Banks, clinics and showrooms want visitors met at the door when no receptionist is free. They need a wheeled, human-shaped reception robot. It greets visitors by speech and touch screen, prints a queue ticket, gestures with its arms and head, and leads guests to a stored place. It works in dry indoor rooms among untrained people, passes ordinary doors and drives over access ramps. It must see obstacles and downward steps in time to stop, and carry an emergency stop button. No cables may show.

| Need | Target or limit |
|---|---|
| Volume | 120 a year |
| Works cost | €8,000 (aim) |
| Height | 1.4 to 1.8 m |
| Width and depth, arms hanging | 720 × 700 mm at most |
| Mass | 60 kg at most |
| Supply | 24 V; 6 h at a mean of 45 W |
| Speed | at least 0.7 m/s |
| Stop from full speed, level floor | within 0.35 m, delay included |
| Ramps | 1:12, foot and crest included |
| Touch screen | at least 12 inches; centre 1.0 to 1.35 m up |
| Tickets | 58 mm paper roll, changed without tools |
| Arms | raised level to point; at most 20 N at the hand if blocked |
| Head | turns 50° and nods 10° each way |
| Strength, base held | 100 N into the screen, 150 N down on an upper arm, 100 N sideways at the head |
| Standing free | 50 N at 1.5 m height, every support staying down |

The designer's answer:

**What ramps and leaning guests ask**

At the 60 kg limit, a 1:12 ramp takes 60 × 9.81 / 12 = 49 N, and speeding up at 0.5 m/s² takes 30 N more: 79 N. The hardest strength case for the frame is 100 N at the top of the head frame, 1.32 m above the foot of the body: 132 N m. The hardest for a shoulder is 150 N on the arm.

**Four choices that shape the robot**

| Choice | Taken | Alternative | Why it loses |
|---|---|---|---|
| Drive wheels | sprung, between castors | fixed axle | when backing, the castors touch 193 mm ahead and 212 mm behind; at a ramp's foot the wheels would hang 193 × 212 / (405 × 12) = 8.4 mm in the air |
| Frame | one steel column | load-bearing covers | every cover removed for service would take the body apart |
| Shoulder | slipping clutch | rigid coupling | 150 N at the elbow, 193 mm out, is 29 N m; the gearhead bears 10 N m momentarily |
| Large covers | formed sheet | injection moulding | seven tools at an assumed €40,000, spread over 240 robots, add €1,170 each |

**Keeping the tyres on the floor**

Two 140 mm hub motors on a 430 mm track steer by their difference in speed and need no gearing. Rated at 3 N m on a 70 mm radius, they push with 86 N together. Their 8 N m peak covers rolling drag and sills.

Each wheel hangs on an arm that trails 140 mm behind its pivot. A second pin, 40 mm from the pivot, stands in a 13 mm hole and allows 2.5 × 140 / 40 = 8.75 mm of travel each way, just over the 8.4 mm needed. Each spring is squeezed 16 mm at 4.35 N/mm, which gives 70 N. With the wheels' own weight, the tyres press with about 195 N.

The pivots lie 98 mm up, so thrust presses the tyres down and braking unloads them. At a friction of 0.6, braking grip is 117 / 1.42 = 82 N, or 1.7 m/s² at 49 kg. I brake at 1.5.

A flat steel bar ties both arms together. The wheels rise and fall as one, and a leaning body stands on the whole track.

**A column inside the skirt**

A 40 × 40 × 2 mm tube rises from the deck to the shoulder beam. With its rounded corners its section modulus is about 3,470 mm³, so 132 N m gives 38 MPa, against a yield strength of at least 235. Plates welded to it at three levels, a hem plate below and a stay inside the chest's back hold the skirt and chest covers, whose 5 mm holes let them float on M3 screws.

The lidar looks out through a slot between base and skirt. A wedge behind it hides the cables and blocks its rear view, so two ultrasonic sensors and two drop sensors watch the rear. Two rangers look down at the floor about 0.64 m ahead of the front castor's contact.

**Arms that give way**

An arm of about 1 kg, held level with its centre 0.25 m out, asks 2.5 N m. A 0.45 N m stepper behind a 19:1 gearhead gives 0.45 × 19 × 0.8 = 6.8 N m; the gearhead is rated at 5.

The arm's flange sits between two friction linings under a disc spring: 2 × 0.35 × 460 N × 12.5 mm = 4 N m, which still carries the level arm's 2.5 N m. The nut is turned until the flange slips at that torque, before the arm goes on. When a level arm is lowered, its weight adds to the clutch's torque: set to 7 N m, it would press with (7 + 2.5) / 0.38 = 25 N at the wrist; at 4 N m it presses with 17 N. A sensor beyond the clutch reads the arm's true angle, so a slip is noticed.

Two bearings, 25 mm apart, carry the shaft. With 150 N at the arm's outer face, the outer one sees 150 × 106 / 25 = 640 N against a static rating of 3.7 kN.

**A head on two servos**

The yaw servo's 2 N m becomes 3.1 N m through 55 and 35 teeth. The pitch servo carries about 1.8 kg; with all of it 90 mm from the axis, that asks 1.6 N m of 2. The head's leads pass through the hollow neck spindle.

**Shapes for 120 robots a year**

| Pieces | Material | Process and what it asks |
|---|---|---|
| Base, skirt, chest, rim | ABS | vacuum forming: open shapes, 3° draft |
| Arms, hands, head shells, trim | ABS | filament printing, filled and painted |
| Screen bezel and housing | ABS | milling from sheet |
| Head frame | PETG | printing flat, layers along the load |
| Chassis, deck, column plates, brackets | steel S235 | laser and bending; inner radius equals thickness |
| Hem plate, board panels, power tray | aluminium 5052 | laser; the hem plate's tabs are bent |
| Wheel arms, forks; shoulder and neck housings | aluminium 6061 | milling or turning; bearing seats in one set-up |
| Shoulder shaft | 42CrMo4 | turning |
| Yaw gear; pinion | 6061; C45 | hobbing |
| Lenses, light guides | resin | resin printing |

Motors, servos, castors, computers, sensors, battery and display are bought.

**Power and stopping**

The 24 V, 15 Ah pack lies low behind the axle. Its 35 cells of 3 Ah, seven by five at 19 mm, take 133 × 95 mm of the 150 × 180 mm case. The stop button sits 872 mm up on the back of the hip, where a blow has less leverage than on the chest. It cuts arms and head at once and makes the wheels brake; after 1 s the wheels' supply drops too. A relay then shorts the motor windings. A raised arm would drop, so a relay for each arm, on the body controller, shorts the shoulder motor's windings when its power is cut. It does so at just over 12 V, while the motor's driver, which works down to 8.2 V, still holds the arm. The arm then still sinks; how fast must be tested.

Two cable bundles are tied to the column. Connectors at the hatch, base front, neck and screen part the harness where the assemblies part. All leads run inside the covers, so none shows, save perhaps in the gap under the chin until that is closed.

**Building and opening it**

Chassis and wheels come first, then deck, power tray, base cover and column. Shoulders and neck follow as bench-built units. Then come front covers, screen, back covers, arms, head shells and base front. The battery goes in last, followed only by its stop and the hatch that closes the base, so nothing is live before.

Four screws and one plug free the base front. With its own two screws and its leads off, the power tray then lifts over the rim and slides out forwards. The waist band's front is held by magnets and pulls off for a new paper roll.

**Against the brief**

| Target | Verdict |
|---|---|
| Volume | met: no process needs more than 120 a year |
| Cost | not costed; formed covers, laser-cut steel and bought drives serve it, but every piece must be priced before release |
| Height, width, depth | met: 1,604, 640 and 612 mm |
| Mass | met: 45 kg specified; the pieces sum to about 49 kg, to be weighed |
| Supply and run time | met on paper, with the pack emptied in full: 24 × 15 / 45 = 8 h when new, 6 h at 75% of its capacity; to be tested |
| Speed | met: 0.8 m/s, and 0.7 m/s down ramps |
| Stop | 0.21 m, plus 0.08 m for 0.1 s of delay: met at a friction of 0.6, to be tested on polished floors |
| Ramps | not shown: 8.75 mm of wheel travel for 8.4 leaves 0.35 mm for wear and height tolerances of castors and tyres; the stop hole must be widened, then tested with worn castors |
| Obstacles and steps | **missed** for a hole that lies between the floor rangers' beams; otherwise to be tested: forwards, a step is seen 0.64 m ahead for a stop in 0.29 m; at the tail, warning is 65 mm, but only 19 mm until the castors have swung round, so the controller holds backing to 0.1 m/s, which takes 13 mm to stop; lidar and ultrasonic sensors sit no higher than 0.58 m, so a counter's edge at the screen's height may go unseen and needs a sensor of its own |
| Screen | met: 13.3 inches, centre at 1.19 m |
| Tickets | met: 58 mm printer behind an 84 × 72 mm opening, under the magnet-held band |
| Speech and guiding | to be tested: microphones, loudspeakers, lidar and computers are drawn, their software isn't |
| Arms | 90°: met. Force: met on paper, even when a level arm is lowered: (4 + 2.5) / 0.38 = 17 N at the wrist; to be tested |
| Head | met: 65° and 15° |
| Strength | to be tested: column and shoulder bearings hold by calculation, but column foot, deck, shoulder beam, neck, printed arm, screen mount and head frame are not yet proved |
| Standing free | **missed**: about 32 N from the front, 37 N from behind, at most 42 N from the side |

The 32 N are for a push from the front after backing. With 483 N of weight centred an estimated 27 mm behind the axle, the front castor lifts at 483 × 0.185 − 195 × 0.212 = 48 N m. I kept the base front behind the screen's lower edge to leave room for a guest's feet. From behind, after driving forwards, the limit is 37 N. From the side, also after driving forwards, when the front castor touches only 147 mm ahead, the rear ones carry (483 × 0.174 − 195 × 0.147) / 0.405 = 137 N; with the tyres they bear at most (195 × 0.215 + 137 × 0.15) / 1.5 = 42 N. The castors must stand further out all round, the front one past the screen's edge at the cost of foot room; the base, the wheel travel and the places of the drop sensors have to be worked out anew. Lengthways that takes 2 × 75 / (483 − 195) = 0.52 m between contacts and 0.14 m for the castors' swing, 0.66 m of the 0.70 m allowed. At the specified 45 kg it would take 2 × 75 / (441 − 195) + 0.14 = 0.75 m, which is too much; a robot that light must get ballast low down.

Other weak spots:
- Down a 1:12 ramp, grip leaves about 0.85 m/s², so stopping from 0.8 m/s would take nearly 0.5 m; the navigation computer feels the slope and holds the speed there to 0.7 m/s, the least the brief allows, which takes 0.36 m.
- There is no friction brake. With its windings shorted, the robot may creep on a ramp at an estimated 0.15 m/s. The wheels must get spring-applied brakes that hold more than the ramp's 49 N, with a hand release so that the robot can still be pushed off a trapped guest. What they draw while it drives comes on top of the 45 W; a new pack can give 24 × 15 / 6 = 60 W for six hours.
- A pack worn to less than 75% of its 15 Ah no longer lasts six hours at 45 W and must be replaced; one of 12 Ah would fall short after losing 7%.
- The floor rangers can miss a hole between their beams, which meet the floor about 0.68 m apart; the whole width between them must be watched. Which sensors can do that, and from where, has to be worked out.
- The nodding head's pinching force depends on a torque limit set in the servo; a soft gaiter must close the gap under the chin.

Next, since the model below has none of these changes yet:
1. Weigh the robot, then draw the wider stance, longer wheel travel, brakes, gaiter, the sensor at the screen's height and floor sensing without gaps; release waits for them.
2. Test the clutch and the speeds as set, and run every test left open above, and price every piece; release waits for these too.

design.py (build123d, millimetres) builds the pieces and their assembly, and ends with product, the parts list, where each made piece names the folder of its shop programs. Part 1 of 5:

FILE: design.py
"""Wheeled reception and guide robot: two hub-motor wheels, two shoulders, head yaw and head pitch."""
import math
from bisect import bisect
from collections import namedtuple
from contextlib import contextmanager
from functools import cache
from itertools import accumulate

from build123d import *


SIDES = (1, -1)  # the robot's left (+x) and right
FRONT, BACK = -1, 1


def pairs(*points):
    return [(side * p[0], *p[1:]) for p in points for side in SIDES]


def grid(size, at=(0, 0)):
    return list(dict.fromkeys((at[0] + i * size[0] / 2, at[1] + j * size[1] / 2) for i in SIDES for j in SIDES))


def polar(r, *angles):
    return [(r * math.cos(math.radians(a)), r * math.sin(math.radians(a))) for a in angles]


# ---------------------------------------------------------------- sizes of the skin
# A row: height, half width, depth to the front, depth to the back, fullness (2 is an ellipse), middle x, middle y, hollow of the front.

FIGURE = (
    (215, 292, 150, 316, 2.5), (262, 270, 140, 290, 2.5), (307, 247, 130, 262, 2.45), (406, 190, 107, 195, 2.3),
    (502, 136, 87, 134, 2.15), (550, 117, 80, 112, 2.1), (598, 106, 77, 98, 2.1), (646, 103, 77, 92, 2.1),
    (695, 107, 79, 93, 2.1), (795, 128, 87, 105, 2.2), (890, 148, 93, 117, 2.35), (925, 152, 94, 118, 2.4),
    (960, 146, 92, 113, 2.4), (990, 134, 86, 103, 2.4), (1022, 123, 81, 93, 2.4), (1052, 125, 81, 92, 2.4),
    (1090, 131, 85, 95, 2.5), (1140, 145, 92, 100, 2.7), (1193, 163, 95, 100, 2.9), (1236, 171, 92, 100, 3),
    (1272, 172, 82, 88, 3), (1295, 160, 68, 72, 2.8), (1307, 120, 57, 59, 2.4), (1314, 72, 51, 52, 2.1),
    (1322, 51, 48, 48, 2), (1335, 47, 46, 46, 2), (1365, 42, 41, 41, 2))
BASE = ((30, 317, 226, 360, 2.6, 0, 5, 8), (90, 314, 224, 356, 2.6, 0, 5, 8), (150, 305, 217, 345, 2.6, 0, 5, 8),
        (200, 292, 204, 329, 2.6, 0, 5, 7), (240, 277, 190, 311, 2.6, 0, 5, 6))
HEAD = ((1344, 26, 42, 28, 2), (1354, 42, 60, 44, 2), (1374, 67, 79, 70, 2), (1402, 90, 92, 92, 2.1),
        (1433, 104, 99, 104, 2.2), (1478, 109, 103, 110, 2.2), (1527, 105, 100, 106, 2.2), (1555, 97, 93, 98, 2.2))
CAP_BRIM = ((1520, 109, 104, 110, 2.2), (1555, 108, 104, 109, 2.2), (1580, 105, 101, 106, 2.2), (1594, 100, 96, 101, 2.2))
CAP_CROWN = ((1536, 88, 101, 105, 2.2), (1565, 83, 100, 102, 2.2), (1586, 77, 94, 95, 2.2), (1597, 69, 83, 84, 2.2), (1602, 48, 60, 60, 2.1), (1604, 16, 20, 20, 2))
CAP_ROOM = ((1538, 85, 98, 102, 2.2), (1565, 80.5, 97.5, 99.5, 2.2), (1575, 77, 94, 95, 2.2), (1587, 70, 86, 87, 2.2), (1595, 68, 83, 84, 2.2))
UPPER_ARM = ((1035, 38, 38, 38, 2, 237), (1079, 42, 43, 43, 2, 235), (1142, 47, 48, 48, 2.1, 231), (1194, 51, 51, 51, 2.2, 225),
             (1236, 53, 51, 51, 2.3, 214), (1258, 48, 46, 46, 2.3, 203), (1273, 39, 36, 36, 2.2, 195), (1282, 25, 22, 22, 2.1, 190), (1285, 12, 10, 10, 2, 184))
PALM = ((764, 8, 33, 32, 2.6, 235, -6), (773, 13, 40, 38, 2.8, 235, -6), (800, 19, 38, 36, 2.5, 236, -5),
        (822, 23, 30, 29, 2.2, 238, -3), (836, 25, 26, 26, 2, 239, -1), (848, 21, 21, 21, 2, 240, 0))
CREASE_X = 125  # the base's front is hollow between two soft creases
WALL, DRAFT = 3, 3  # formed ABS shells
PRINT_WALL = 2.4
SEAM, PAST_SEAM = 0.3, 6  # half the gap between front and back; how far a half body runs on past it
BOND, TRIM, BAND = 0.15, 2.2, 2.6  # adhesive tape under the trim; the faces of trim and waist band above the shell

RIM_Z, BASE_Z, SLOT_Z, HEM_Z = 54, 88, 218, 262
BASE_SLOPE = math.tan(math.radians(4.5))  # the base's top falls toward the back
RIM_PROUD, RIM_LEDGE = 4, 30
WEDGE = ((55, -32), (233, 135), (0, 285))  # closes the lidar slot behind the scanner
WELL, WELL_RADII = ((50, -16), (98, 32), (142, 150), (142, 222)), (10, 20, 20, 30)  # lays the column's foot and all plugs on the deck open
BASE_SEAM, LIDAR_TONGUE_Y = ((46, -46), (212, 110)), -62  # the base's front slides off forward; its seam follows the wedge's foot
BASE_SEAM_Y = BASE_SEAM[-1][1]  # where the seam runs down the sides
BASE_STRIP, BASE_SCREW_Z, TONGUE = (96, 186), (110, 170), (130, 28)  # strips and tongues lap this seam from inside
WEDGE_PLUG, PLUG_D = (-175, 238), 10
SONAR_Z, SONAR_X = 150, (16.5, 190, 219)
REAR_SONAR_X = 150
SONAR_D, SONAR_FACE, SONAR_LONG = 19, 23, 16
SKIRT_TOP, CHEST_Z, NECK_Z = 950, 956, 1333  # tickets leave between skirt and chest
SKIRT_LOFT = dict(span=(215, 1010), draft=DRAFT, count=50, around=16)
CHEST_LOFT = dict(span=(915, 1365), draft=DRAFT, count=60, around=22)
TRIM_LOFT = dict(span=(850, 1150), draft=DRAFT, count=28, around=16)
KNEE_LOFT = dict(span=(520, 720), draft=DRAFT, count=12, around=16)
Strip = namedtuple("Strip", "sections span screws")  # laps a side seam from inside: its shells, and the heights of its ends and screws
STRIPS = {"Hem": Strip(SKIRT_LOFT, (340, 555), (355, 450, 542)), "Hip": Strip(SKIRT_LOFT, (660, 875), (690, 850)),
          "Chest": Strip(CHEST_LOFT, (1035, 1170), (1055, 1150)), "Shoulder": Strip(CHEST_LOFT, (1300, 1314), (1308,))}
STRIP_HALF, STRIP_SCREW_Y = 18, 10
FLOAT_HOLE = 5  # the shells float 1 mm each way on their M3 screws

# Trim, as half outlines (x, z) from the middle outward and back
WAIST_BAND = ((58, 895), (170, 944), (170, 1015), (90, 1012), (51, 992))
TRIM_FOCUS = 60  # the trims' edges lie on level rays from an upright line this far behind the seam, and so stand square to the shell
CHEST_LINE_LOW = ((50, 1028), (80, 1045), (105, 1060), (120, 1069), (140, 1075))
CHEST_LINE_HIGH = ((46, 1042), (80, 1064), (105, 1079), (122, 1090), (145, 1098))
CHEVRON_LOW = ((0, 565), (22, 574), (46, 600), (70, 630), (90, 648), (99, 653), (112, 656))
CHEVRON_HIGH = ((0, 600), (22, 605), (46, 625), (70, 649), (90, 663), (99, 667), (112, 669))
REAR_TRIM = {"knee": (656, 670), "waist": (937, 1013), "chest": (1075, 1098)}
KNEE_SONAR_Z = 582
TICKET_SLOT, TICKET_Z = (86, 4), 953
PAPER_DOOR, PAPER_DOOR_Z, MAGNET_D = (84, 72), 938, 10  # behind the waist band
MAGNETS = {"Skirt front": pairs((52, 908)), "Chest front": pairs((30, 984)), "Chest back": pairs((30, 998), (80, 970))}  # hold both halves of the waist band
LIGHT_SLITS, SLIT_W = (((56, 976), (117, 994)), ((60, 956), (126, 975)), ((60, 931), (131, 955))), 4
LIGHT_GUIDE = ((55, 924), (136, 951), (130, 980), (120, 1000), (51, 980))
LIGHT_WINDOW = ((54, 925), (126, 952), (126, 979), (116, 997), (54, 981))  # through the shells, behind all three slits

CAP_Z, CAP_BAND_Z, CAP_TOP_Z, HEAD_TOP = 1527, 1541, 1590, 1544
CAP_WING = ((0, 1547), (30, 1555), (58, 1577), (84, 1588), (120, 1583))
CAP_CAMERA_Z, CAP_CAMERA_D = 1563, 14
EYE = ((21, 1462), (26, 1488), (42, 1499), (61, 1488), (74, 1458), (69, 1440), (48, 1434), (28, 1440))
PUPIL_AT, PUPIL = (47, 1461), (14, 22)
MOUTH_Z, MOUTH_HALF = 1404, 20
NOSE = ((1414, 6, 4, 4, 2, 0, -88), (1421, 13, 13, 6, 2, 0, -88), (1428, 15, 17, 6, 2, 0, -88), (1445, 13, 15, 6, 2, 0, -88), (1468, 9, 11, 6, 2, 0, -88))
EAR_Z, EAR_X, EAR_R, EAR_HOLE = 1477, 111, 43, 60
NECK_GAP = (90, 118, 42)  # the head's opening round the neck: width, length, corner

SHOULDER_X, SHOULDER_Z, SHOULDER_DROOP = 182, 1238, 8
COLLAR_R, ARM_GAP = 47, 2.5
ARMHOLE_R, ARMHOLE_DEEP = COLLAR_R + 1.1, 34  # both chest shells come off past the collars
ARM_X, ELBOW_Z, CUFF_Z, WRIST_Z = 240, 1035, 1047, 848
CUFF_EDGE, CUFF_SADDLE = 1068, 12  # height of the elbow band's edge at the front; how far it rises at the sides
FOREARM = ((30, 0), (36, 60), (40, 128), (38, 165), (34, 181), (25, 187))  # radius, height above the wrist
FINGERS = (  # knuckles from the palm to the tip, and the radius
    (((236, -32, 781), (232, -36, 746), (227, -37, 724), (222, -36, 707)), 8.6),
    (((237, -14, 781), (234, -17, 742), (229, -17, 718), (224, -17, 700)), 8.8),
    (((237, 4, 781), (233, 3, 744), (227, 3, 722), (221, 3, 706)), 8.4),
    (((236, 21, 783), (231, 22, 752), (225, 23, 735), (218, 23, 722)), 7.6),
    (((236, -16, 826), (225, -39, 798), (220, -51, 775), (218, -55, 759)), 10))

SCREEN_AT, SCREEN_TILT = (0, -192, 1189), 29
GLASS = (326, 182)
BEZEL, BEZEL_R = (360, 216), 8
BROW = ((182, -110), (182, 134), (95, 134), (76, 149))  # half outline of the housing
BROW_RADII = (10, 24, 12, 12)
BROW_CAMERA, BROW_SENSOR, BROW_V = 37, -27, 136
FINGERTIP = FINGERS[1][0][-1]

# ---------------------------------------------------------------- sizes of all that the covers hide

PITCH = {2.5: 0.45, 3: 0.5, 4: 0.7, 5: 0.8, 6: 1, 8: 1.25}
CLEAR = {2.5: 2.9, 3: 3.4, 4: 4.5, 5: 5.5, 6: 6.6, 8: 9}
SUNK_D, PILOT = {CLEAR[3]: 6.8, CLEAR[4]: 9}, 2.3  # countersinks for ISO 10642; pilot for 2.9 thread-forming screws
SHEET, STOUT, NECK_PLATE_T, PLATE, CLAMP_T = 2, 3, 4, 5, 10
BEAM_T = DECK_T = PLATE
CLINCH = {3: (4.2, 6.3, 1.5), 4: (5.4, 7.9, 2), 5: (6.4, 8.7, 2), 6: (8.7, 11, 4)}  # self-clinching nuts: hole, body, height
WELD_NUT_HOLE, SEAT_GRIP, LEAD_IN = 10.6, 0.01, 1  # DIN 929 M8; a journal's oversize in its bearing, k5 to m5, and the taper up to it
Drilled = namedtuple("Drilled", "at way d depth kind", defaults=["plain"])  # kind: plain, sunk, tap, blind tap, ream, blind ream
PX, NX, PY, NY, PZ, NZ = (1, 0, 0), (-1, 0, 0), (0, 1, 0), (0, -1, 0), (0, 0, 1), (0, 0, -1)
SQUARE, DIAGONAL = (0, 90, 180, 270), (45, 135, 225, 315)

# Chassis
CHASSIS_Z = 70
FLOOR_Z = CHASSIS_Z + PLATE
TRACK, WHEEL_R, WHEEL_W, AXLE_D, AXLE_FLAT = 430, 70, 44, 16, 6
CASTORS, CASTOR_BOLTS = ((0, -170), (150, 235), (-150, 235)), (48, 48)
AXLE_NOTCH = (122, 10)  # the motor's lead comes up here
SWING_X, SWING_T, SWING_TOP = 163, 25, 102
# The swing arms trail: thrust presses the tyres down, and in braking they slide before the rear castors lift. A flat bar ties them together against roll
SWING_LONG, PIVOT_Z, PIN_D, STOP_ARM, STOP_HOLE = 140, 98, 8, 40, 13
PIVOT_Y = -SWING_LONG
SWING = [round(math.degrees(way * (STOP_HOLE - PIN_D) / 2 / STOP_ARM), 1) for way in (-1, 1)]  # 8.8 mm each way at the axle; the foot and the crest of a 1:12 ramp take 8.4
FORK, FORK_GAP, FORK_FLOOR, FORK_BOLTS = (45, 68, 35), 27.4, 8, (16, 52)
FORK_Y = PIVOT_Y + STOP_ARM / 2
CLAMP_LONG, CLAMP_BOLTS = 50, (0, 32)
SPRING_D, SPRING_WIRE, SPRING_COILS, SPRING_FREE, SEAT_T = 28, 2.8, 9, 102, 3  # 4.35 N/mm, 70 N as fitted
POST_D, POST_LONG, POSTS = 16, 119, pairs((120, -45), (112, 108), (100, 238))
DECK_Z = FLOOR_Z + POST_LONG
DECK_TOP = DECK_Z + DECK_T
SPRING_FITTED = DECK_Z - SWING_TOP - 2 * SEAT_T
DECK = ((80, -118), (182, -30), (182, 30), (148, 90), (148, 222), (112, 252))
COVER_POSTS, COVER_POST_D, COVER_SPIGOT = pairs((134, 80), (45, 238)), 20, 12
RIM_SCREWS, RIM_SPACER = pairs((95, -195), (291, 20), (150, 298)), 10
BATTERY, BATTERY_Y, STRAP_BOLTS, PAD_T, PAD_FREE = (150, 180, 70), 190, (186, 22), 2, 3
TRAY_H, BATTERY_PLAY, BATTERY_STOP_Z = 16, 0.4, 102  # the pack slides out over the rim, through the hatch
GROUND_AT = (-122, -168)
# With the base's front off, the power tray lifts over the rim and slides out between the posts
POWER_TRAY, POWER_TRAY_Y, POWER_TRAY_T, POWER_TRAY_SCREWS, POWER_TRAY_LIFT = (218, 270), -41, 6, pairs((100, -160)), 17
POWER_Z = FLOOR_Z + POWER_TRAY_T
# Units on the power tray, the chassis, the deck and the hip bracket: place, case, screw pattern, number of sockets on top
Unit = namedtuple("Unit", "at case bolts sockets")
FUSE_BLOCK = Unit((0, -157), (154, 34, 30), (168, 0), 14)
REGULATOR = Unit((-54, -99), (74, 74, 32), (88, 0), 2)
CONVERTER = Unit((52, -108), (58, 56, 26), (72, 0), 3)
PRECHARGE = Unit((52, -70), (28, 16, 14), (40, 0), 2)
BODY_RELAY, SECOND_RELAY, RELAY = (Unit((71 * k, -43), (44, 32, 40), (58, 0), 4) for k in (-1, 0, 1))
DRIVER = Unit((24, 24), (130, 96, 32), (144, 60), 9)
BRAKE_RELAY = Unit((-84, 24), (34, 70, 32), (0, 84), 5)
CHARGE_GUARD = Unit((64, 83), (48, 20, 24), (62, 0), 4)
SAFETY_RELAY = Unit((182, 140), (90, 100, 23), (104, 0), 6)
DROP_SENSOR = Unit((128, 277), (26, 14, 14), (40, 0), 1)  # 65 mm behind the rear castors when it backs up, at 0.1 m/s
NAVIGATOR = Unit((-76, 172), (104, 96, 24), (118, 70), 4)
PRINTER = Unit((0, -43), (78, 58, 72), (56, 0), 1)
LAMP, LAMP_TURN = Unit((82, -40), (56, 12, 80), (40, 0), 1), 25
# Two rangers look down through the lidar slot at the floor outside the track, 640 mm ahead of the front castor; a stop from 0.8 m/s takes 290
RANGER_AT, RANGER_TOE, RANGER_DIP, RANGER_UP = (96, -43), 18, 20, 20
RANGER, RANGER_BOLTS, RANGER_FOOT, RANGER_WINDOW = (36, 18, 12), (24, 0), 15, ((24, 32), 4, (0, -64))
EAR_T = 3  # mounting ears of these units
LIDAR_Y, LIDAR_D, LIDAR_H, LIDAR_RISE, LIDAR_BOLTS, LIDAR_FEET = -82, 88, 44, 16, (40, 40), (112, 30)
LIDAR_HOLE = LIDAR_D + 4
BOARD, BOARD_HOLES, BOARD_T, STANDOFF, STANDOFF_HOLE = (130, 90), (120, 80), 1.6, 12, 4.2
CHASSIS_BOARD_AT = (72, 172)
CHASSIS_SOCKETS = {**{f"sonar {k + 1}": (-46 + 14 * k, -36) for k in range(6)}, "dock": (42, -36), "charger": (53, 12),
                   "drop 1": (-53, -22), "drop 2": (-53, -12), "drop 3": (53, -14), "drop 4": (53, -2),
                   "pack": (-53, -1), "supply": (-46, 35), "stop": (-12, 36), "coil": (1, 36), "bus 1": (19, 36), "bus 2": (33, 36), "bus 3": (47, 36)}
BODY_SOCKETS = {"motor supply": (-46, -34), "supply": (-32, -34), "lamp 1": (20, -36), "lamp 2": (32, -36), "bus": (46, -36),
                "stepper 1": (-44, 36), "stepper 2": (44, 36), "servo 1": (-18, 36), "servo 2": (18, 36), "eyes": (0, 36),
                "encoder 1": (-53, -10), "encoder 2": (53, -10), "arm 1": (-38, -11), "arm 2": (38, -11)}
# The stepper drivers on the body controller, and their heat sinks
STEPPER_DRIVERS, DRIVER_MODULE, DRIVER_ROWS, PIN_STRIP, DRIVER_CHIP = ((-38, 16), (42, 16)), (15.2, 20.3), 12.7, 2.5, (4.4, 9.7, 1.2)
HEAT_SINK, SINK_BASE, SINK_FINS, SINK_FIN_T = 10, 2, 4, 1
ARM_RELAYS, ARM_RELAY = ((-16, 14), (20, 14)), (7.4, 15, 8.2)  # beside the drivers; they short the shoulder motors
EYE_SOCKET = (0, 20)
HATCH_HALF, HATCH_TOP, HATCH_BOLT, HATCH_Y, HATCH_FOOT = 100, 176, (88, 128), 310, (287, 297)
SWITCH_Y, SWITCH_AT, FUSE_AT, SOCKET_AT, FUSE_LONG = 334, (35, 150), (0, 150), (-35, 150), 36
CONTACT, CONTACT_AT, CONTACT_Y, CONTACT_BLOCK, CONTACT_BOLTS, CONTACT_SLEEVE = (40, 16, 4), (32, 104), 364, 15, (24, 0), 6
DOCK_EYE = (12, 18)  # between the contacts: diameter, length
# The harness parts at the hatch, the base's front and the neck, in connectors of two rows, and at the screen's cradle
Connector = namedtuple("Connector", "ways pitch")
HATCH_CONNECTOR, SIGNAL_CONNECTOR = Connector(10, 4.2), Connector(12, 3)
HATCH_SHELF, SONAR_PLUG_AT, NECK_PLUG_AT = (-20, 331, 125), (73, -127), (0, 79)
COUPLER_FLANGE, COUPLER_DEEP = 2, 18

# Column and ring brackets
COLUMN, COLUMN_WALL, COLUMN_R, COLUMN_Y = 40, 2, 4, 15
FOOT, FOOT_Y, FOOT_BOLTS = (104, 100), 36, (80, 76)
COLUMN_HEAD, HEAD_BOLTS = (78, 78), (60, 60)
BEAM_Z = 1179
BEAM_TOP = BEAM_Z + BEAM_T
COLUMN_Z, COLUMN_TOP = DECK_TOP + PLATE, BEAM_Z - PLATE
Ring = namedtuple("Ring", "z front back")  # underside; where its tabs meet the front and the back shell (x, z)
RINGS = {"hem": Ring(HEM_Z, (250, 279), (235, 279)), "knee": Ring(626, (84, 653), (70, 644)),
         "hip": Ring(898, (70, 916), (80, 916)), "waist": Ring(1019, (92, 1003), (82, 1037))}
TAB_W, TAB_ROOT = 14, 10
RING_HOLE = (COLUMN + 0.8, COLUMN + 0.8, 2.5)  # passes any tube to EN 10219: 40.5 across, corners of R3.2
HARNESS, HARNESS_HOLE, BEAM_HARNESS, DECK_HARNESS = (46, 15), 28, (74, 12), ((0, 102), (80, 26))
LAMP_WAY = (78, -18)
TIE_Z, BUNDLE_R = (520, 760), 8.5  # both bundles are tied to the column
PANEL, PANEL_Z, PANEL_BOLTS = (136, 116), 1098, (0, 100)
SLEEVE_D = 10  # keeps the panels' screws from crushing the tube

# Shoulder drives, along their axis from the seam outward
CHEEK = -33  # outer face of the beam's cheek
GEARHEAD_FACE, GEARHEAD_D, GEARHEAD_BOLT_R, MOTOR_SHAFT, MOTOR_KEY = -30, 42, 17.5, 8, (4, 12)
GEARHEAD_RATIO, CARRIER_D, CARRIER_Z, ROTOR_D, ROTOR_Z, ROTOR_SHAFT = 19, 28, (-26, -20), 22, (-69, -47), 5  # inside the gear motor, from the gearhead's face
B6904, B6805, B626 = (20, 37, 9, 25.4), (25, 37, 7, 28.8), (6, 19, 6, 10.2)  # bore, outside, width, inner ring
MOTOR_PLATE_FACE, REGISTER_D, REGISTER_END, GEARHEAD_PILOT = -28, 47, -26, 25
SHOULDER_BEARINGS, END_PLAY = (-16, 9), 0.1
JOURNAL_END = SHOULDER_BEARINGS[1] + B6904[2]
HOUSING_D, HOUSING_END, HOUSING_FLANGE, HOUSING_BOLT_R = 46, 20, 6, 29
# The clutch slips at 4 N m: two linings, friction 0.35, 460 N from a disc spring DIN 2093 B 25
CLUTCH_D, LINING_T, STUB_FLAT, STUD = 30, 3, 8.5, (12, 1)
DISC_SPRING, CLUTCH_NUT = (25, 12.2, 0.9, 0.47), (19, 12)  # outside, bore, thickness, cone as fitted (0.7 free); across flats, height
DRUM, DRUM_D, DRUM_BORE, ARM_SCREW_S = (JOURNAL_END + PLATE + LINING_T, 42), 50, B6904[0], 34
KEY_W = 3  # DIN 6885, in the gearhead's shaft
STOP_ANGLE, SHOULDER_RANGE, OVERRUN = 45, (-20, 90), 5
DOG_R, DOG_H, DOG_GAP = 16, 5, 0.6  # two solid dogs on the housing meet two on the flange
DRUM_ANGLE = STOP_ANGLE - sum(SHOULDER_RANGE) / 2
STOP_SWEEP = SHOULDER_RANGE[1] - SHOULDER_RANGE[0] + OVERRUN
ARM_SCREWS, ARM_SCREW_R = (150, 180, 210), 31
COLLAR_SCREW_S, COLLAR_SCREW_R = -5, 34
# A sensor in the collar reads a ring magnet in the arm, and so knows the arm's angle beyond the clutch
ARM_MAGNET, ARM_SENSOR, ARM_SENSOR_R, ARM_SENSOR_ANGLE, ARM_FACE_T = (62, 54, 2), (8, 10), 29, 160, 5
ELBOW_BOLTS, WRIST_BOLTS = polar(19, 30, 150, 270), grid((0, 14))
CUFF_X, CUFF_SPIGOT, CUFF_SCREW_Z = 235, 74, 1088

# Neck and head
PILLAR, NECK_PILLARS = 60, pairs((44, -24), (44, 26))
NECK_PLATE_Z = BEAM_TOP + PILLAR
NECK_BASE = NECK_PLATE_Z + NECK_PLATE_T
NECK_SPACER, NECK_BOLT_R, NECK_FLANGE = 36, 28, 5
NECK_STACK = 2 * B6805[2] + NECK_SPACER
YOKE_Z, PITCH_Z, YOKE_GAP, YOKE_BOLTS, SPINDLE_BORE = 1340, 1380, 56, (34, 11), 14
YOKE_W, SLEEVE_BOLTS = 22, (0, 36)
MODULE, GEAR_TEETH, PINION_TEETH, GEAR_T, BACKLASH = 1, 55, 35, 6, 0.15
YAW_SERVO_Y = MODULE * (GEAR_TEETH + PINION_TEETH) / 2
SERVO_CASE, SERVO_MID, SERVO_EAR, SERVO_HORN, HORN_R = (40.4, 20), -10.1, 2.5, 17, 7
SERVO_BOLTS = grid((49.5, 10), (SERVO_MID, 0))
GEAR_Z = NECK_BASE + SERVO_EAR - SERVO_HORN - GEAR_T
GEAR_HUB, GEAR_SCREW, SPINDLE_FLAT = (25.5, 15.5), 11, 11.7
YAW_RANGE, YAW_STOP_R, YAW_PIN, PITCH_RANGE, PITCH_STOP = 65, 22, (4, 20), 15, 18
FRAME_Y, FRAME_T, FRAME = -13, 6, ((40, 1402), (70, 1404), (80, 1521))
FACE_BOSSES, SKULL_BOSSES = pairs((62, 1412), (72, 1514)), pairs((44, 1412), (52, 1514))
EYE_BOARD, EYE_BOARD_AT, EYE_BOARD_HOLES = ((40, -62), (40, -30), (62, -15), (62, 62)), (0, -52, 1455), (64, 112)
CAP_SCREW = (30, 1534)
CAMERA_Y = -86

# Chest fittings and the screen's inside
SCREEN_BRACKET_Y, SCREEN_PILLAR, SCREEN_PILLARS = -58, 40, pairs((22, 1197), (22, 1233))
SCREEN_FEET, STAY_FEET = pairs((78, -43), (100, -43)), pairs((32, 63))
MOUNT, MOUNT_Z, SCREEN_CABLE_Z, SCREEN_CABLE_HOLE = (104, 98), 1207, 1215, 20
MOUNT_WALL, CRADLE, CRADLE_SCREWS = 4, (36, 34), grid((0, 18), (-122, MOUNT_Z))  # the closed screen slides onto a steel cradle: height and reach of its legs
SCREEN_BRACKET_TOP = 1282
SPEAKER_AT, SPEAKER_BOX, SPEAKER_CONE, SPEAKER_SUNK = (84, 1222), (52, 52, 18), 44, 6.9
MIC_V, MIC_X, MIC_CASE, MIC_PORT = 118, (-51, -17, 17, 51), (114, 10, 6), 2  # in the screen's brow, facing the guest
STAY_Y, STAY_BOLT = 96.2, (33, 1204)
STOP_Y, STOP_Z, STOP_FEET = 104, 872, pairs((30, 75))  # the stop button sits low, on the hip, where a blow on it has little leverage
BEZEL_T, BROW_STEP, BEZEL_LIP, SCREEN_T = 14, 2, 2, 24
DISPLAY, DISPLAY_PLAY, DISPLAY_PORT, GASKET_FREE = (334, 190, 11), 0.6, -15, 1.5
VESA, VESA_V = (75, 75), 38  # VESA 75, four M4
SCREEN_BOLTS = pairs((173, -101), (173, 108), (60, -102), (110, 118))
HOUSING_FLOOR, HOUSING_EDGE, HOUSING_ROOM, BROW_WAY, BROW_POCKET = 4, 5, (320, 176), 70, 8
CABLE_HOLE = (VESA_V + 8, 24)
# ---------------------------------------------------------------- sculpted bodies


@cache
def eased(rows):
    """The rows as a function of 0 to 1, on curves that pass through them and never overshoot."""
    rows = [(*r, 0, 0, 0)[:8] for r in rows]
    steps = [math.hypot(b[0] - a[0], max(abs(v - u) for u, v in zip(a[1:4], b[1:4]))) for a, b in zip(rows, rows[1:])]
    rates = [[(v - u) / h for u, v in zip(a, b)] for a, b, h in zip(rows, rows[1:], steps)]
    slopes = [rates[0], *([2 * p * q / (p + q) if p * q > 0 else 0 for p, q in zip(a, b)] for a, b in zip(rates, rates[1:])), rates[-1]]
    run = [0, *accumulate(steps)]

    def row(u):
        k = min(max(bisect(run, u * run[-1]) - 1, 0), len(steps) - 1)
        h = steps[k]
        t = (u * run[-1] - run[k]) / h
        return [(1 + 2 * t) * (1 - t) ** 2 * a + t * (1 - t) ** 2 * h * p + t * t * (3 - 2 * t) * b + t * t * (t - 1) * h * q
                for a, b, p, q in zip(rows[k], rows[k + 1], slopes[k], slopes[k + 1])]
    return row


def level(rows, z):
    """Where between 0 and 1 the rows reach the height z."""
    low, high = 0, 1
    for _ in range(40):
        mid = (low + high) / 2
        low, high = (mid, high) if eased(rows)(mid)[0] < z else (low, mid)
    return low


def half_section(row, side, draft):
    """Close points from +x to -x round the front (side -1) or the back (1) of a row."""
    z, half, front, back, full, x0, y0, dent = row
    deep, power = (front, 2 / full) if side < 0 else (back, 2 / (2 + (full - 2) * min(front / back, 1) ** 3))
    lean, points = min(deep * math.tan(math.radians(draft)), half / 2), []
    for k in range(361):
        across, rise = math.cos(k * math.pi / 360), math.sin(k * math.pi / 360) ** power if 0 < k < 360 else 0
        x = (half - lean * rise) * math.copysign(abs(across) ** power, across)
        hollow = dent * math.cos(x / CREASE_X * math.pi / 2) ** 2 if side < 0 and abs(x) < CREASE_X else 0
        points.append((x0 + x, y0 + side * deep * rise + hollow, z))
    return points


def spaced(points, count):
    run = [0, *accumulate(math.dist(a, b) for a, b in zip(points, points[1:]))]
    spots = [(min(bisect(run, s := run[-1] * k / count), len(run) - 1) - 1, s) for k in range(count + 1)]
    return [Vector(*(a + (b - a) * (s - run[i]) / (run[i + 1] - run[i]) for a, b in zip(points[i], points[i + 1]))) for i, s in spots]


@cache
def body(rows, grow=0.0, side=0, span=None, draft=0.0, count=20, around=12):
    """A smooth solid through the rows, grown along its normals (a room if grow is negative).
    side: only the front (-1) or back (1) half. span: between two heights."""
    row, wires = eased(rows), []
    first, last = (level(rows, z) for z in span) if span else (0, 1)

    def ring(u):
        if side:
            points, spread = half_section(row(u), side, draft), PAST_SEAM * math.tan(math.radians(draft))
            x, y, z = points[0]
            return spaced([(x + spread, y - side * PAST_SEAM, z), *points, (-x - spread, y - side * PAST_SEAM, z)], around)
        front, back = (spaced(half_section(row(u), s, draft), around) for s in (FRONT, BACK))
        return back[around // 2:0:-1] + front + back[-2:around // 2:-1]

    for i in range(count + 1):
        u = first + (last - first) * i / count
        here, below, above, points = ring(u), ring(u - 0.3 * (last - first) / count), ring(u + 0.3 * (last - first) / count * (i < count)), []
        for j, p in enumerate(here):
            along = here[min(j + 1, around)] - here[max(j - 1, 0)] if side else here[(j + 1) % len(here)] - here[j - 1]
            out = along.cross(above[j] - below[j]).normalized() * (side or -1)
            if i in (0, count):
                out = Vector(out.X, out.Y, 0) / (1 - out.Z ** 2)
            if side and j in (0, around):
                out = Vector(out.X, 0, out.Z)
            points.append(p + out * grow)
        if side:
            ends = [Vector(-math.tan(math.radians(draft)), way, 0) * (points[1] - points[0]).length for way in (side, -side)]
            wires.append(Wire([Edge.make_spline(points, ends, parameters=list(range(around + 1)), scale=False), Edge.make_line(points[-1], points[0])]))
        else:
            wires.append(Wire([Edge.make_spline(points, periodic=True, parameters=list(range(len(points) + 1)))]))
    return Solid.make_loft(wires)


def skin_y(rows, x, z, side=-1, draft=0.0):
    points = half_section(eased(rows)(level(rows, z)), side, draft)
    a, b = next((a, b) for a, b in zip(points, points[1:]) if a[0] >= x >= b[0])
    return a[1] + (b[1] - a[1]) * (x - a[0]) / (b[0] - a[0])


@cache
def on_skin(rows, x, z, side=-1, draft=0.0):
    """The plane that touches the front or back of a body at x and z; its z points outward and its x is level."""
    def y(dx, dz):
        return skin_y(rows, x + dx, z + dz, side, draft)
    out = Vector((y(-2, 0) - y(2, 0)) / 4, 1, (y(0, -2) - y(0, 2)) / 4).normalized() * side
    return Plane((x, y(0, 0), z), Vector(0, 0, 1).cross(out), out)


def figure_at(x, z, side):
    return on_skin(FIGURE, x, z, side, DRAFT)


def plan(rows, z, inset, draft=0.0):
    """The outline of a body at the height z, drawn in by inset, as a sketch on the floor."""
    row = eased(rows)(level(rows, z))
    row = [0, *(v - inset for v in row[1:4]), *row[4:]]
    points = spaced(half_section(row, FRONT, draft), 24) + spaced(half_section(row, BACK, draft), 24)[-2::-1]
    with BuildSketch() as outline:
        with BuildLine():
            for k in range(0, len(points) - 1, 2):
                ThreePointArc(*points[k:k + 3])
        make_face()
    return outline.sketch


# ---------------------------------------------------------------- sketches and features that many pieces share

UP = (Align.CENTER, Align.CENTER, Align.MIN)
DOWN = (Align.CENTER, Align.CENTER, Align.MAX)


def drawn(points, plane=Plane.XY, radius=0):
    """A closed outline on a plane; radius rounds its corners, all alike or one by one."""
    radii = radius if isinstance(radius, tuple) else (radius,) * len(points)
    turn = sum(a[0] * b[1] - a[1] * b[0] for a, b in zip(points, (*points[1:], points[0])))
    with BuildSketch(plane) as outline:
        Polygon(*(points if turn > 0 else points[::-1]), align=None)
        for point, r in zip(points, radii):
            if r:
                fillet(outline.vertices().sort_by_distance((*point, 0))[0], r)
    return outline.sketch


def symmetric(half):
    return (*half, *((-x, y) for x, y in reversed(half) if x))


def rounded(size, radius, at=(0, 0)):
    with BuildSketch() as outline:
        with Locations(at):
            RectangleRounded(*size, radius)
    return outline.sketch


def arc_slot(r, middle, sweep, width):
    with BuildSketch() as slot:
        SlotArc(CenterArc((0, 0), r, middle - sweep / 2, sweep), width)
    return slot.sketch


def block(x, y, z, mode=Mode.ADD):
    """A box between two values on each axis."""
    add(Solid.make_box(*(abs(b - a) for a, b in (x, y, z)), Plane((min(x), min(y), min(z)))), mode=mode)


def rod(d, start, way, length, mode=Mode.ADD):
    add(Solid.make_cylinder(d / 2, length, Plane(start, z_dir=way)), mode=mode)


def drill(holes):
    """Cuts a table of holes. Threads stand at their major diameter; blind holes end in the drill's point."""
    cutters = []
    for hole in holes:
        r, deep = hole.d / 2, hole.depth
        if hole.kind == "blind tap":
            core, floor = r - PITCH[hole.d] / 2, deep + 3 * PITCH[hole.d]
            side = [(r, -1), (r, deep), (core, deep), (core, floor), (0, floor + 0.6 * core)]
        elif hole.kind == "sunk":
            side = [(SUNK_D[hole.d] / 2 + 1, -1), (r, SUNK_D[hole.d] / 2 - r), (r, deep), (0, deep)]
        else:
            side = [(r, -1), (r, deep), (0, deep + 0.6 * r)]
        section = Face(Wire.make_polygon([(x, 0, z) for x, z in [(0, side[0][1]), *side]]))
        cutters.append(Solid.revolve(section, 360, Axis.Z).moved(Plane(hole.at, z_dir=hole.way).location * Rot(Z=45)))
    add(cutters, mode=Mode.SUBTRACT)


def bent(path, t, plane):
    """The section of a bent sheet along its middle line; the inner radius is one thickness."""
    points = [Vector(p) for p in path]
    ways = [(b - a).normalized() for a, b in zip(points, points[1:])]
    corners, radii = [], []
    for hand in SIDES:
        for k in range(len(points))[::hand]:
            a, b = ways[max(k - 1, 0)], ways[min(k, len(ways) - 1)]
            corner = points[k] + Vector(-a.Y - b.Y, a.X + b.X) * (hand * t / 2 / (1 + a.dot(b)))
            corners.append((corner.X, corner.Y))
            radii.append(0 if k in (0, len(ways)) else t if a.cross(b).Z * hand > 0 else 2 * t)
    return drawn(corners, plane, tuple(radii))


def turned(outside, inside=()):
    """The half section of a turned piece from its outside and its bore, both as (radius, z) rising."""
    return drawn([*outside, *(inside[::-1] or ((0, outside[-1][1]), (0, outside[0][1])))], Plane.XZ)


# ---------------------------------------------------------------- base covers

def on_wedge(x, z):
    """The plane that touches the wedge's right flank."""
    nose, corner = (Vector(-p[0], p[1], HATCH_TOP) for p in WEDGE[:2])
    along = (nose - corner).normalized()
    foot = Plane(nose + along * (x - nose.X) / along.X, along, along.cross(Vector(PZ)) + Vector(0, 0, math.tan(math.radians(DRAFT))))
    return Plane(foot.from_local_coords((0, z - HATCH_TOP, 0)), along, foot.z_dir)


SONARS = [on_skin(BASE, x, z) for x, z in sorted(pairs(*((x, SONAR_Z) for x in SONAR_X)))]
REAR_SONARS = [on_skin(BASE, x, z, BACK) for x, z in pairs((REAR_SONAR_X, SONAR_Z))]
PLUG_SEAT = on_wedge(*WEDGE_PLUG)
BASE_TOP = Plane((0, 0, SLOT_Z), PX, (0, BASE_SLOPE, 1))
BASE_FRONT_HOLES, REAR_SONAR_HOLES = ([Drilled(p.origin, -p.z_dir, SONAR_D, 8) for p in seats] for seats in (SONARS, REAR_SONARS))
RIM_HOLES = [Drilled((*p, BASE_Z), NZ, 5.5, WALL + 1) for p in RIM_SCREWS]


def on_base_top(x, y, below=0):
    return Vector(x, y, SLOT_Z - y * BASE_SLOPE - below)


def base_drum(inset, bottom):
    return body(BASE, -inset, span=(bottom, BASE[-1][0]), count=8, around=32)


@cache
def base_screw_seats():
    hits = (base_drum(0, BASE_Z).find_intersection_points(Axis((0, BASE_SEAM_Y + STRIP_SCREW_Y, z), PX))[-1] for z in BASE_SCREW_Z)
    return [Plane(point, z_dir=normal) for point, normal in hits]


def base_cover_holes():
    return (REAR_SONAR_HOLES + [Drilled(PLUG_SEAT.origin, -PLUG_SEAT.z_dir, PLUG_D, 6)] + [Drilled((*p, HEM_Z), NZ, COVER_SPIGOT + 2, WALL + 1) for p in COVER_POSTS]
            + [Drilled(p.origin, -p.z_dir, FLOAT_HOLE, WALL + 2) for seat in base_screw_seats() for p in (reflected(seat, side) for side in SIDES)])


def base_body(inset, bottom):
    """The base cover as a solid, drawn in by inset: a drum with a rounded edge, and the wedge on top."""
    top = Plane(on_base_top(0, 0, inset), PX, BASE_TOP.z_dir)
    with BuildPart() as drum:
        add(base_drum(inset, bottom))
        split(bisect_by=top, keep=Keep.BOTTOM)
        fillet(drum.faces().sort_by(Axis.Z)[-1].edges(), 8 - inset)
    nose, corner, tail = WEDGE
    with BuildPart() as solid:
        with BuildSketch(Plane.XY.offset(HATCH_TOP)) as outline:
            with BuildLine():
                Polyline((-corner[0], corner[1]), (-nose[0], nose[1]), nose, corner)
                ThreePointArc(corner, tail, (-corner[0], corner[1]))
            make_face()
            fillet(outline.vertices(), 20)
            if inset:
                offset(amount=-inset)
        extrude(amount=HEM_Z - inset - HATCH_TOP, dir=PZ, taper=DRAFT)
        fillet(solid.edges().group_by(Axis.Z)[-1], 7 - inset)
        add(drum.part)
        fillet(solid.faces().filter_by(top)[0].inner_wires()[0].edges(), 3 + inset)
    return solid.part


def well_outline():
    return drawn(symmetric(WELL), radius=WELL_RADII + WELL_RADII[::-1])


def behind_seam(gap, start):
    """The plan of what lies behind the base's seam, from start beside the lidar."""
    with BuildSketch() as rear:
        add(drawn(symmetric(((BASE_SEAM[0][0], start), *BASE_SEAM, (340, BASE_SEAM_Y), (340, 400))), radius=(0, 10, 10, 0, 0, 0, 0, 10, 10, 0)))
        if gap:
            offset(amount=-gap)
    return rear.sketch


@cache
def base_shell():
    """The base's cover and front in one."""
    with BuildPart() as shell:
        add(base_body(0, BASE_Z))
        add(base_body(WALL, BASE_Z - 10), mode=Mode.SUBTRACT)
        rod(LIDAR_HOLE, (0, LIDAR_Y, SLOT_Z - 10), PZ, 30, Mode.SUBTRACT)
        with BuildSketch(Plane.XY.offset(HEM_Z)):
            add(well_outline())
        extrude(amount=-WALL - 1, mode=Mode.SUBTRACT)
        block((-HATCH_HALF, HATCH_HALF), (300, 400), (0, HATCH_TOP), Mode.SUBTRACT)  # hatch opening
        drill(base_cover_holes() + BASE_FRONT_HOLES)
    return shell.part


def make_base_cover():
    with BuildPart() as cover:
        add(base_shell())
        extrude(behind_seam(2 * SEAM, LIDAR_TONGUE_Y), HEM_Z + 1, PZ, mode=Mode.INTERSECT)
    return cover.part


def make_base_front():
    with BuildPart() as front:
        add(base_shell())
        extrude(behind_seam(0, LIDAR_Y), HEM_Z + 1, PZ, mode=Mode.SUBTRACT)
    return front.part


@cache
def make_left_base_strip():
    """Bonded into the base's front; the base cover laps it and is screwed to it"""
    with BuildPart() as strip:
        block((200, 340), (BASE_SEAM_Y - STRIP_HALF, BASE_SEAM_Y + STRIP_HALF), BASE_STRIP)
        add(base_drum(WALL + BOND / 2, BASE_Z - 10), mode=Mode.INTERSECT)
        add(base_drum(2 * WALL, BASE_Z - 10), mode=Mode.SUBTRACT)
        for seat in base_screw_seats():
            insert_boss(seat)
    return strip.part


def make_right_base_strip():
    return other_hand(make_left_base_strip())


def make_base_tongue():
    """Bonded under the top of the base's front; it slides under the wedge's foot, so that the front can't lift"""
    with BuildPart() as tongue:
        extrude(rounded(TONGUE, 8), WALL)
    return tongue.part


def make_lidar_seal():
    return tube(LIDAR_HOLE + 9, LIDAR_D - 1, GASKET_FREE)  # grips the scanner's fixed foot


def rim_body(inset, bottom):
    with BuildPart() as solid:
        for z in (bottom, BASE_Z - inset):
            add(plan(BASE, BASE_Z, inset - RIM_PROUD - (BASE_Z - z) * math.tan(math.radians(DRAFT))).face().moved(Pos(0, 0, z)))
        loft(ruled=True)
        fillet(solid.edges().group_by(Axis.Z)[-1], 4 - inset)
    return solid.part


def make_rim():
    with BuildPart() as rim:
        add(rim_body(0, RIM_Z))
        add(rim_body(WALL, RIM_Z - 10), mode=Mode.SUBTRACT)
        extrude(plan(BASE, BASE_Z, RIM_LEDGE), BASE_Z + 1, PZ, mode=Mode.SUBTRACT)
        drill(RIM_HOLES)
    return rim.part


def make_hatch():
    """Battery door, with the main switch and fuse, the charging socket, the dock contacts and the dock's receiver"""
    with BuildPart() as room:
        add(body(BASE, -WALL, BACK, (70, 200), count=8, around=32))
        block((-58, 58), (SWITCH_Y - SHEET, 400), (128, 172), Mode.SUBTRACT)
        block((-58, 58), (CONTACT_Y - CONTACT_BLOCK, 400), (BASE_Z, 128), Mode.SUBTRACT)
        for x, z in pairs(HATCH_BOLT):
            rod(14, (x, HATCH_Y, z), PY, 60, Mode.SUBTRACT)
    with BuildPart() as hatch:
        block((-HATCH_HALF + 0.6, HATCH_HALF - 0.6), (300, 400), (BASE_Z + 0.5, HATCH_TOP - 0.6))
        add(body(BASE, 0, BACK, (70, 200), count=8, around=32), mode=Mode.INTERSECT)
        add(room.part, mode=Mode.SUBTRACT)
        block((-55, 55), (SWITCH_Y, 400), (131, 169), Mode.SUBTRACT)
        block((-58, 58), (CONTACT_Y - CONTACT_BLOCK, CONTACT_Y), (BASE_Z + 0.5, 116))
        x, y, z = HATCH_SHELF
        block((x, x + 22), (y - 12, CONTACT_Y - CONTACT_BLOCK + 1), (z, z + 4))  # carries the connector
        rod(23, (SWITCH_AT[0], 320, SWITCH_AT[1]), PY, 30, Mode.SUBTRACT)
        rod(12.4, (FUSE_AT[0], 320, FUSE_AT[1]), PY, 30, Mode.SUBTRACT)
        rod(16.2, (SOCKET_AT[0], 320, SOCKET_AT[1]), PY, 30, Mode.SUBTRACT)  # GX16 panel hole
        rod(DOCK_EYE[0] + 0.3, (0, 340, CONTACT_AT[1]), PY, 30, Mode.SUBTRACT)
        for x, z in pairs(HATCH_BOLT):
            rod(CLEAR[4], (x, HATCH_Y, z), PY, 10, Mode.SUBTRACT)
            rod(9, (x, HATCH_Y + 4, z), PY, 60, Mode.SUBTRACT)
        for x, z in pairs(*grid(CONTACT_BOLTS, CONTACT_AT)):
            rod(CONTACT_SLEEVE + 0.2, (x, 340, z), PY, 30, Mode.SUBTRACT)
    return hatch.part


# ---------------------------------------------------------------- skirt, chest and trim

def shoulder(side, angle=0, s=0):
    """A place on a shoulder's axis, s outward from the seam; its x is turned up from the front by angle."""
    droop, turn = math.radians(SHOULDER_DROOP), math.radians(angle)
    out, up = Vector(side * math.cos(droop), 0, -math.sin(droop)), Vector(side * math.sin(droop), 0, math.cos(droop))
    return Plane(Vector(side * SHOULDER_X, 0, SHOULDER_Z) + out * s, Vector(NY) * math.cos(turn) + up * math.sin(turn), out)


def tab_places(ring, side):
    return [figure_at(x, z, side) for x, z in pairs(RINGS[ring].front if side == FRONT else RINGS[ring].back)]


def shell_screws(side, *rings):
    return [Drilled(p.origin, -p.z_dir, FLOAT_HOLE, WALL + 2) for ring in rings for p in tab_places(ring, side)]


def on_shell(sections, at, way, grow=0):
    """The plane that touches a shell's lofted face where a line meets it."""
    hits = body(FIGURE, grow, BACK if at.Y > 0 else FRONT, **sections).find_intersection_points(Axis(at, way))
    point, normal = min(hits, key=lambda hit: (hit[0] - at).length)
    return Plane(point, z_dir=normal)


def on_seam(u):
    """The plane that touches the figure's left seam; its x points to the back."""
    below, here, above = (Vector(row[1], 0, row[0]) for row in map(eased(FIGURE), (u - 0.002, u, u + 0.002)))
    return Plane(here, PY, Vector(PY).cross(above - below))


def reflected(plane, x=1, y=1):
    at, way = (Vector(x * v.X, y * v.Y, v.Z) for v in (plane.origin, plane.z_dir))
    return Plane(at, z_dir=way)


@cache
def strip_seats(name):
    sections, _, heights = STRIPS[name]
    return [on_shell(sections, p.from_local_coords((STRIP_SCREW_Y, 0, 0)), p.z_dir) for p in (on_seam(level(FIGURE, z)) for z in heights)]


def strip_screws(*names):
    return [Drilled(p.origin, -p.z_dir, FLOAT_HOLE, WALL + 2) for name in names for seat in strip_seats(name) for p in (reflected(seat, side) for side in SIDES)]


def insert_boss(seat):
    rod(9, seat.offset(-WALL - 2).origin, -seat.z_dir, 6)
    rod(4, seat.origin, -seat.z_dir, WALL + 9, Mode.SUBTRACT)


def seam_strip(name):
    """Bonded into the front shell; the back shell laps it and is screwed to it. It has bosses on both halves, and so serves both seams"""
    sections, span, _ = STRIPS[name]
    first, last = (level(FIGURE, z) for z in span)

    def section(place):
        near, far = (min(place.to_local_coords(on_shell(sections, place.from_local_coords((side * y, 0, 0)), place.z_dir, -WALL).origin).Z for side in SIDES) - BOND / 2
                     for y in (STRIP_SCREW_Y, STRIP_HALF))
        crown = near + (near - far) * STRIP_SCREW_Y ** 2 / (STRIP_HALF ** 2 - STRIP_SCREW_Y ** 2)
        faces = [Edge.make_three_point_arc(*(place.from_local_coords((y, 0, z - t)) for y, z in ((-STRIP_HALF, far), (0, crown), (STRIP_HALF, far)))) for t in (0, WALL)]
        return Wire([faces[0], Edge.make_line(faces[0] @ 1, faces[1] @ 1), faces[1], Edge.make_line(faces[1] @ 0, faces[0] @ 0)])
    rings = [section(on_seam(first + (last - first) * k / 14)) for k in range(15)]
    with BuildPart() as strip:
        add(Solid.make_loft(rings))
        fillet([edge for edge in strip.edges() if edge.bounding_box().size.Y > STRIP_HALF], 1.2)
        for seat in (reflected(seat, y=side) for seat in strip_seats(name) for side in SIDES):
            insert_boss(seat)
    return strip.part

def make_hem_seam_strip():
    return seam_strip("Hem")


def make_hip_seam_strip():
    return seam_strip("Hip")


def make_chest_seam_strip():
    return seam_strip("Chest")


def make_shoulder_seam_strip():
    return seam_strip("Shoulder")


def through_shell(points, side, d):
    return [Drilled(figure_at(x, z, side).origin, (0, -side, 0), d, 9) for x, z in points]


def square_to_shell(points, side, d):
    return [Drilled(p.origin, -p.z_dir, d, 6) for p in (figure_at(x, z, side) for x, z in points)]


KNEE_SONAR = figure_at(0, KNEE_SONAR_Z, FRONT)
STAY_SCREWS = through_shell(pairs(STAY_BOLT), BACK, FLOAT_HOLE)
STOP_BUTTON_HOLE = Drilled((0, STOP_Y + 16, STOP_Z), NY, 44, 16)  # passes the button's head


def skirt_holes(side):
    if side == FRONT:
        return (shell_screws(FRONT, "hem", "hip") + square_to_shell([(0, KNEE_SONAR_Z)], FRONT, SONAR_D + 2)
                + square_to_shell(MAGNETS["Skirt front"], FRONT, MAGNET_D + 0.2))  # beside the seam or under the trim
    return shell_screws(BACK, "hem", "knee", "hip") + strip_screws("Hem", "Hip") + [STOP_BUTTON_HOLE]


def chest_holes(side):
    """Screws and magnets; in front sound and the screen's pillars; behind, vents"""
    holes = shell_screws(side, "waist")
    if side == BACK:
        vents = [(x, z) for x in range(-48, 49, 12) for z in (1128, 1140)]
        return holes + STAY_SCREWS + strip_screws("Chest", "Shoulder") + through_shell(vents, BACK, 5.5) + square_to_shell(MAGNETS["Chest back"], BACK, MAGNET_D + 0.2)
    grille = [(SPEAKER_AT[0] + x, SPEAKER_AT[1] + z) for x, z in [(0, 0), *polar(14.5, *range(0, 360, 60))]]
    return (holes + through_shell(SCREEN_PILLARS, FRONT, 11) + through_shell([(0, SCREEN_CABLE_Z)], FRONT, SCREEN_CABLE_HOLE + 4)
            + square_to_shell(pairs(*grille), FRONT, 11) + square_to_shell(MAGNETS["Chest front"], FRONT, MAGNET_D + 0.2))


def light_window(side):
    return drawn([(side * x, z) for x, z in LIGHT_WINDOW], Plane.XZ, 7.5)


def paper_door():
    return Plane.XZ * rounded(PAPER_DOOR, 8, (0, PAPER_DOOR_Z))


def half_shell(side, sections, low, high):
    with BuildPart() as shell:
        add(body(FIGURE, 0, side, **sections))
        block((-400, 400), (side * SEAM, side * 400), (low, high), Mode.INTERSECT)
        add(body(FIGURE, -WALL, side, **sections), mode=Mode.SUBTRACT)
        if side == FRONT:
            for opening in (paper_door(), *map(light_window, SIDES)):
                extrude(opening, 200, NY, mode=Mode.SUBTRACT)
    return shell.part


def skirt(side):
    with BuildPart() as shell:
        add(half_shell(side, SKIRT_LOFT, HEM_Z, SKIRT_TOP))
        drill(skirt_holes(side))
    return shell.part


def chest(side):
    with BuildPart() as shell:
        add(half_shell(side, CHEST_LOFT, CHEST_Z, NECK_Z))
        for axis in map(shoulder, SIDES):
            rod(2 * ARMHOLE_R, axis.origin, -axis.z_dir, ARMHOLE_DEEP, Mode.SUBTRACT)
        drill(chest_holes(side))
    return shell.part


def make_skirt_front():
    return skirt(FRONT)


def make_skirt_back():
    return skirt(BACK)


def make_chest_front():
    return chest(FRONT)


def make_chest_back():
    return chest(BACK)


def overlay(outline, side, sections, low=BOND, high=TRIM):
    """What lies between two heights above the shell, within an outline seen from the front."""
    with BuildPart() as layer:
        extrude(outline.moved(Pos(0, side * SEAM, 0)), 200, (0, side, 0))
        add(body(FIGURE, high, side, **sections), mode=Mode.INTERSECT)
        add(body(FIGURE, low, side, **sections), mode=Mode.SUBTRACT)
    return layer.part


def slits(side, width):
    with BuildSketch(Plane.XZ) as outline:
        for (x0, z0), (x1, z1) in LIGHT_SLITS:
            SlotCenterPoint((side * (x0 + x1) / 2, (z0 + z1) / 2), (side * x1, z1), width)
    return outline.sketch


BAND_SHELLS = {FRONT: ("Skirt front", "Chest front"), BACK: ("Chest back",)}
MAGNET_SEATS = {side: [(shell, figure_at(x, z, side).offset(BOND)) for shell in shells for x, z in MAGNETS[shell]] for side, shells in BAND_SHELLS.items()}


def band_pockets(seats):
    for seat in seats:
        rod(MAGNET_D + 0.4, seat.offset(1.1).origin, -seat.z_dir, 2, Mode.SUBTRACT)


def make_waist_band_front():
    with BuildPart() as band:
        add(overlay(drawn(symmetric(WAIST_BAND), Plane.XZ), FRONT, TRIM_LOFT, high=BAND))
        with BuildSketch(Plane.XZ):
            with Locations((0, TICKET_Z)):
                SlotOverall(*TICKET_SLOT)
        extrude(amount=200, mode=Mode.SUBTRACT)
        for side in SIDES:
            extrude(slits(side, SLIT_W + 0.5), 200, NY, mode=Mode.SUBTRACT)
            add(overlay(drawn([(side * x, z) for x, z in LIGHT_GUIDE], Plane.XZ), FRONT, TRIM_LOFT, -WALL, 1.4), mode=Mode.SUBTRACT)
        band_pockets([seat for _, seat in MAGNET_SEATS[FRONT]] + tab_places("hip", FRONT) + tab_places("waist", FRONT))  # magnets, and room for screw heads
    return band.part


@cache
def make_left_light_guide():
    with BuildSketch(Plane.XZ) as outline:
        add(drawn(LIGHT_GUIDE))
        offset(amount=-0.5)
    with BuildPart() as guide:
        add(overlay(outline.sketch, FRONT, TRIM_LOFT, high=1.2))
        add(overlay(slits(1, SLIT_W), FRONT, TRIM_LOFT, 0.7, BAND))
    return guide.part


def other_hand(piece):
    with BuildPart() as mirrored:
        mirror(piece, about=Plane.YZ)
    return mirrored.part


def make_right_light_guide():
    return other_hand(make_left_light_guide())


def fanned(points):
    """Points of the shell's front, carried along their rays to the plane of the seam."""
    def y(x, z):
        return skin_y(FIGURE, x, z, FRONT, DRAFT) if x < eased(FIGURE)(level(FIGURE, z))[1] else 0
    return [(x * TRIM_FOCUS / (TRIM_FOCUS - y(x, z)), z) for x, z in points]


def front_trim(outline, sections):
    with BuildPart() as trim:
        loft([Pos(0, -SEAM, 0) * outline, Pos(0, -2 * TRIM_FOCUS, 0) * scale(outline, (3, 1, 1), about=(0, 0, 0), mode=Mode.PRIVATE)], ruled=True)
        add(body(FIGURE, TRIM, FRONT, **sections), mode=Mode.INTERSECT)
        add(body(FIGURE, BOND, FRONT, **sections), mode=Mode.SUBTRACT)
    return trim.part


def make_chest_trim_front():
    with BuildSketch(Plane.XZ) as outline:
        with BuildLine():
            low, high = Spline(*fanned(CHEST_LINE_LOW)), Spline(*fanned(CHEST_LINE_HIGH))
            Line(low @ 1, high @ 1)
            Polyline(low @ 0, (0, CHEST_LINE_LOW[0][1]), (0, CHEST_LINE_HIGH[0][1]), high @ 0)
        make_face()
        mirror(about=Plane.YZ)
    return front_trim(outline.sketch, TRIM_LOFT)


def make_chevron():
    with BuildSketch(Plane.XZ) as outline:
        with BuildLine():
            edges = [Spline(*sorted(symmetric(fanned(half)))) for half in (CHEVRON_LOW, CHEVRON_HIGH)]
            for end in (0, 1):
                Line(edges[0] @ end, edges[1] @ end)
        make_face()
    with BuildPart() as chevron:
        add(front_trim(outline.sketch, KNEE_LOFT))
        rod(SONAR_D, KNEE_SONAR.offset(5).origin, -KNEE_SONAR.z_dir, 10, Mode.SUBTRACT)
    return chevron.part


def rear_trim(name, sections, high=TRIM):
    return overlay(drawn(symmetric([(170, z) for z in REAR_TRIM[name]]), Plane.XZ), BACK, sections, high=high)


def make_knee_trim_back():
    return rear_trim("knee", KNEE_LOFT)


def make_waist_band_back():
    with BuildPart() as band:
        add(rear_trim("waist", TRIM_LOFT, BAND))
        band_pockets([seat for _, seat in MAGNET_SEATS[BACK]])
    return band.part


def make_chest_trim_back():
    return rear_trim("chest", TRIM_LOFT)


# ---------------------------------------------------------------- arms

def arm_sensor_seat(side):
    face = shoulder(side, ARM_SENSOR_ANGLE)
    return Plane(face.from_local_coords((ARM_SENSOR_R, 0, 0)), face.x_dir, face.z_dir)


@cache
def make_left_shoulder_collar():
    axis, screw = shoulder(1), shoulder(1, STOP_ANGLE + 180, COLLAR_SCREW_S)
    with BuildPart() as collar:
        rod(2 * COLLAR_R, axis.origin, -axis.z_dir, 40)
        fillet(collar.edges().filter_by(GeomType.CIRCLE).sort_by(Axis.X)[-1], 2)
        add(body(FIGURE, 0.8, span=(1150, 1314), count=28, around=24), mode=Mode.SUBTRACT)
        chamfer(collar.faces().filter_by(GeomType.BSPLINE).edges(), 0.8)
        rod(HOUSING_D + 0.4, axis.origin, -axis.z_dir, 40, Mode.SUBTRACT)
        rod(CLEAR[3], screw.origin, screw.x_dir, COLLAR_R, Mode.SUBTRACT)
        rod(6.5, screw.from_local_coords((COLLAR_SCREW_R, 0, 0)), screw.x_dir, 20, Mode.SUBTRACT)
        rod(ARM_SENSOR[0] + 0.3, arm_sensor_seat(1).origin, -axis.z_dir, 40, Mode.SUBTRACT)
    return collar.part


def make_right_shoulder_collar():
    return other_hand(make_left_shoulder_collar())


def past_cuff(way):
    """What lies above (1) or below (-1) the saddle-shaped seam between upper arm and elbow band, with half of its gap."""
    def rail(r):
        return Edge.make_spline([Vector(CUFF_X + x, y, CUFF_EDGE + CUFF_SADDLE * (x / r) ** 2 - 0.1 * way) for x, y in polar(r, *range(15, 375, 15))], periodic=True)
    return Solid.extrude(Face.make_surface_from_curves(rail(30), rail(55)), (0, 0, 60 * way))


CUFF_SCREW = Drilled(on_skin(UPPER_ARM, CUFF_X, CUFF_SCREW_Z, BACK).origin - Vector(0, 0.4, 0), NY, CLEAR[3], 10, "sunk")
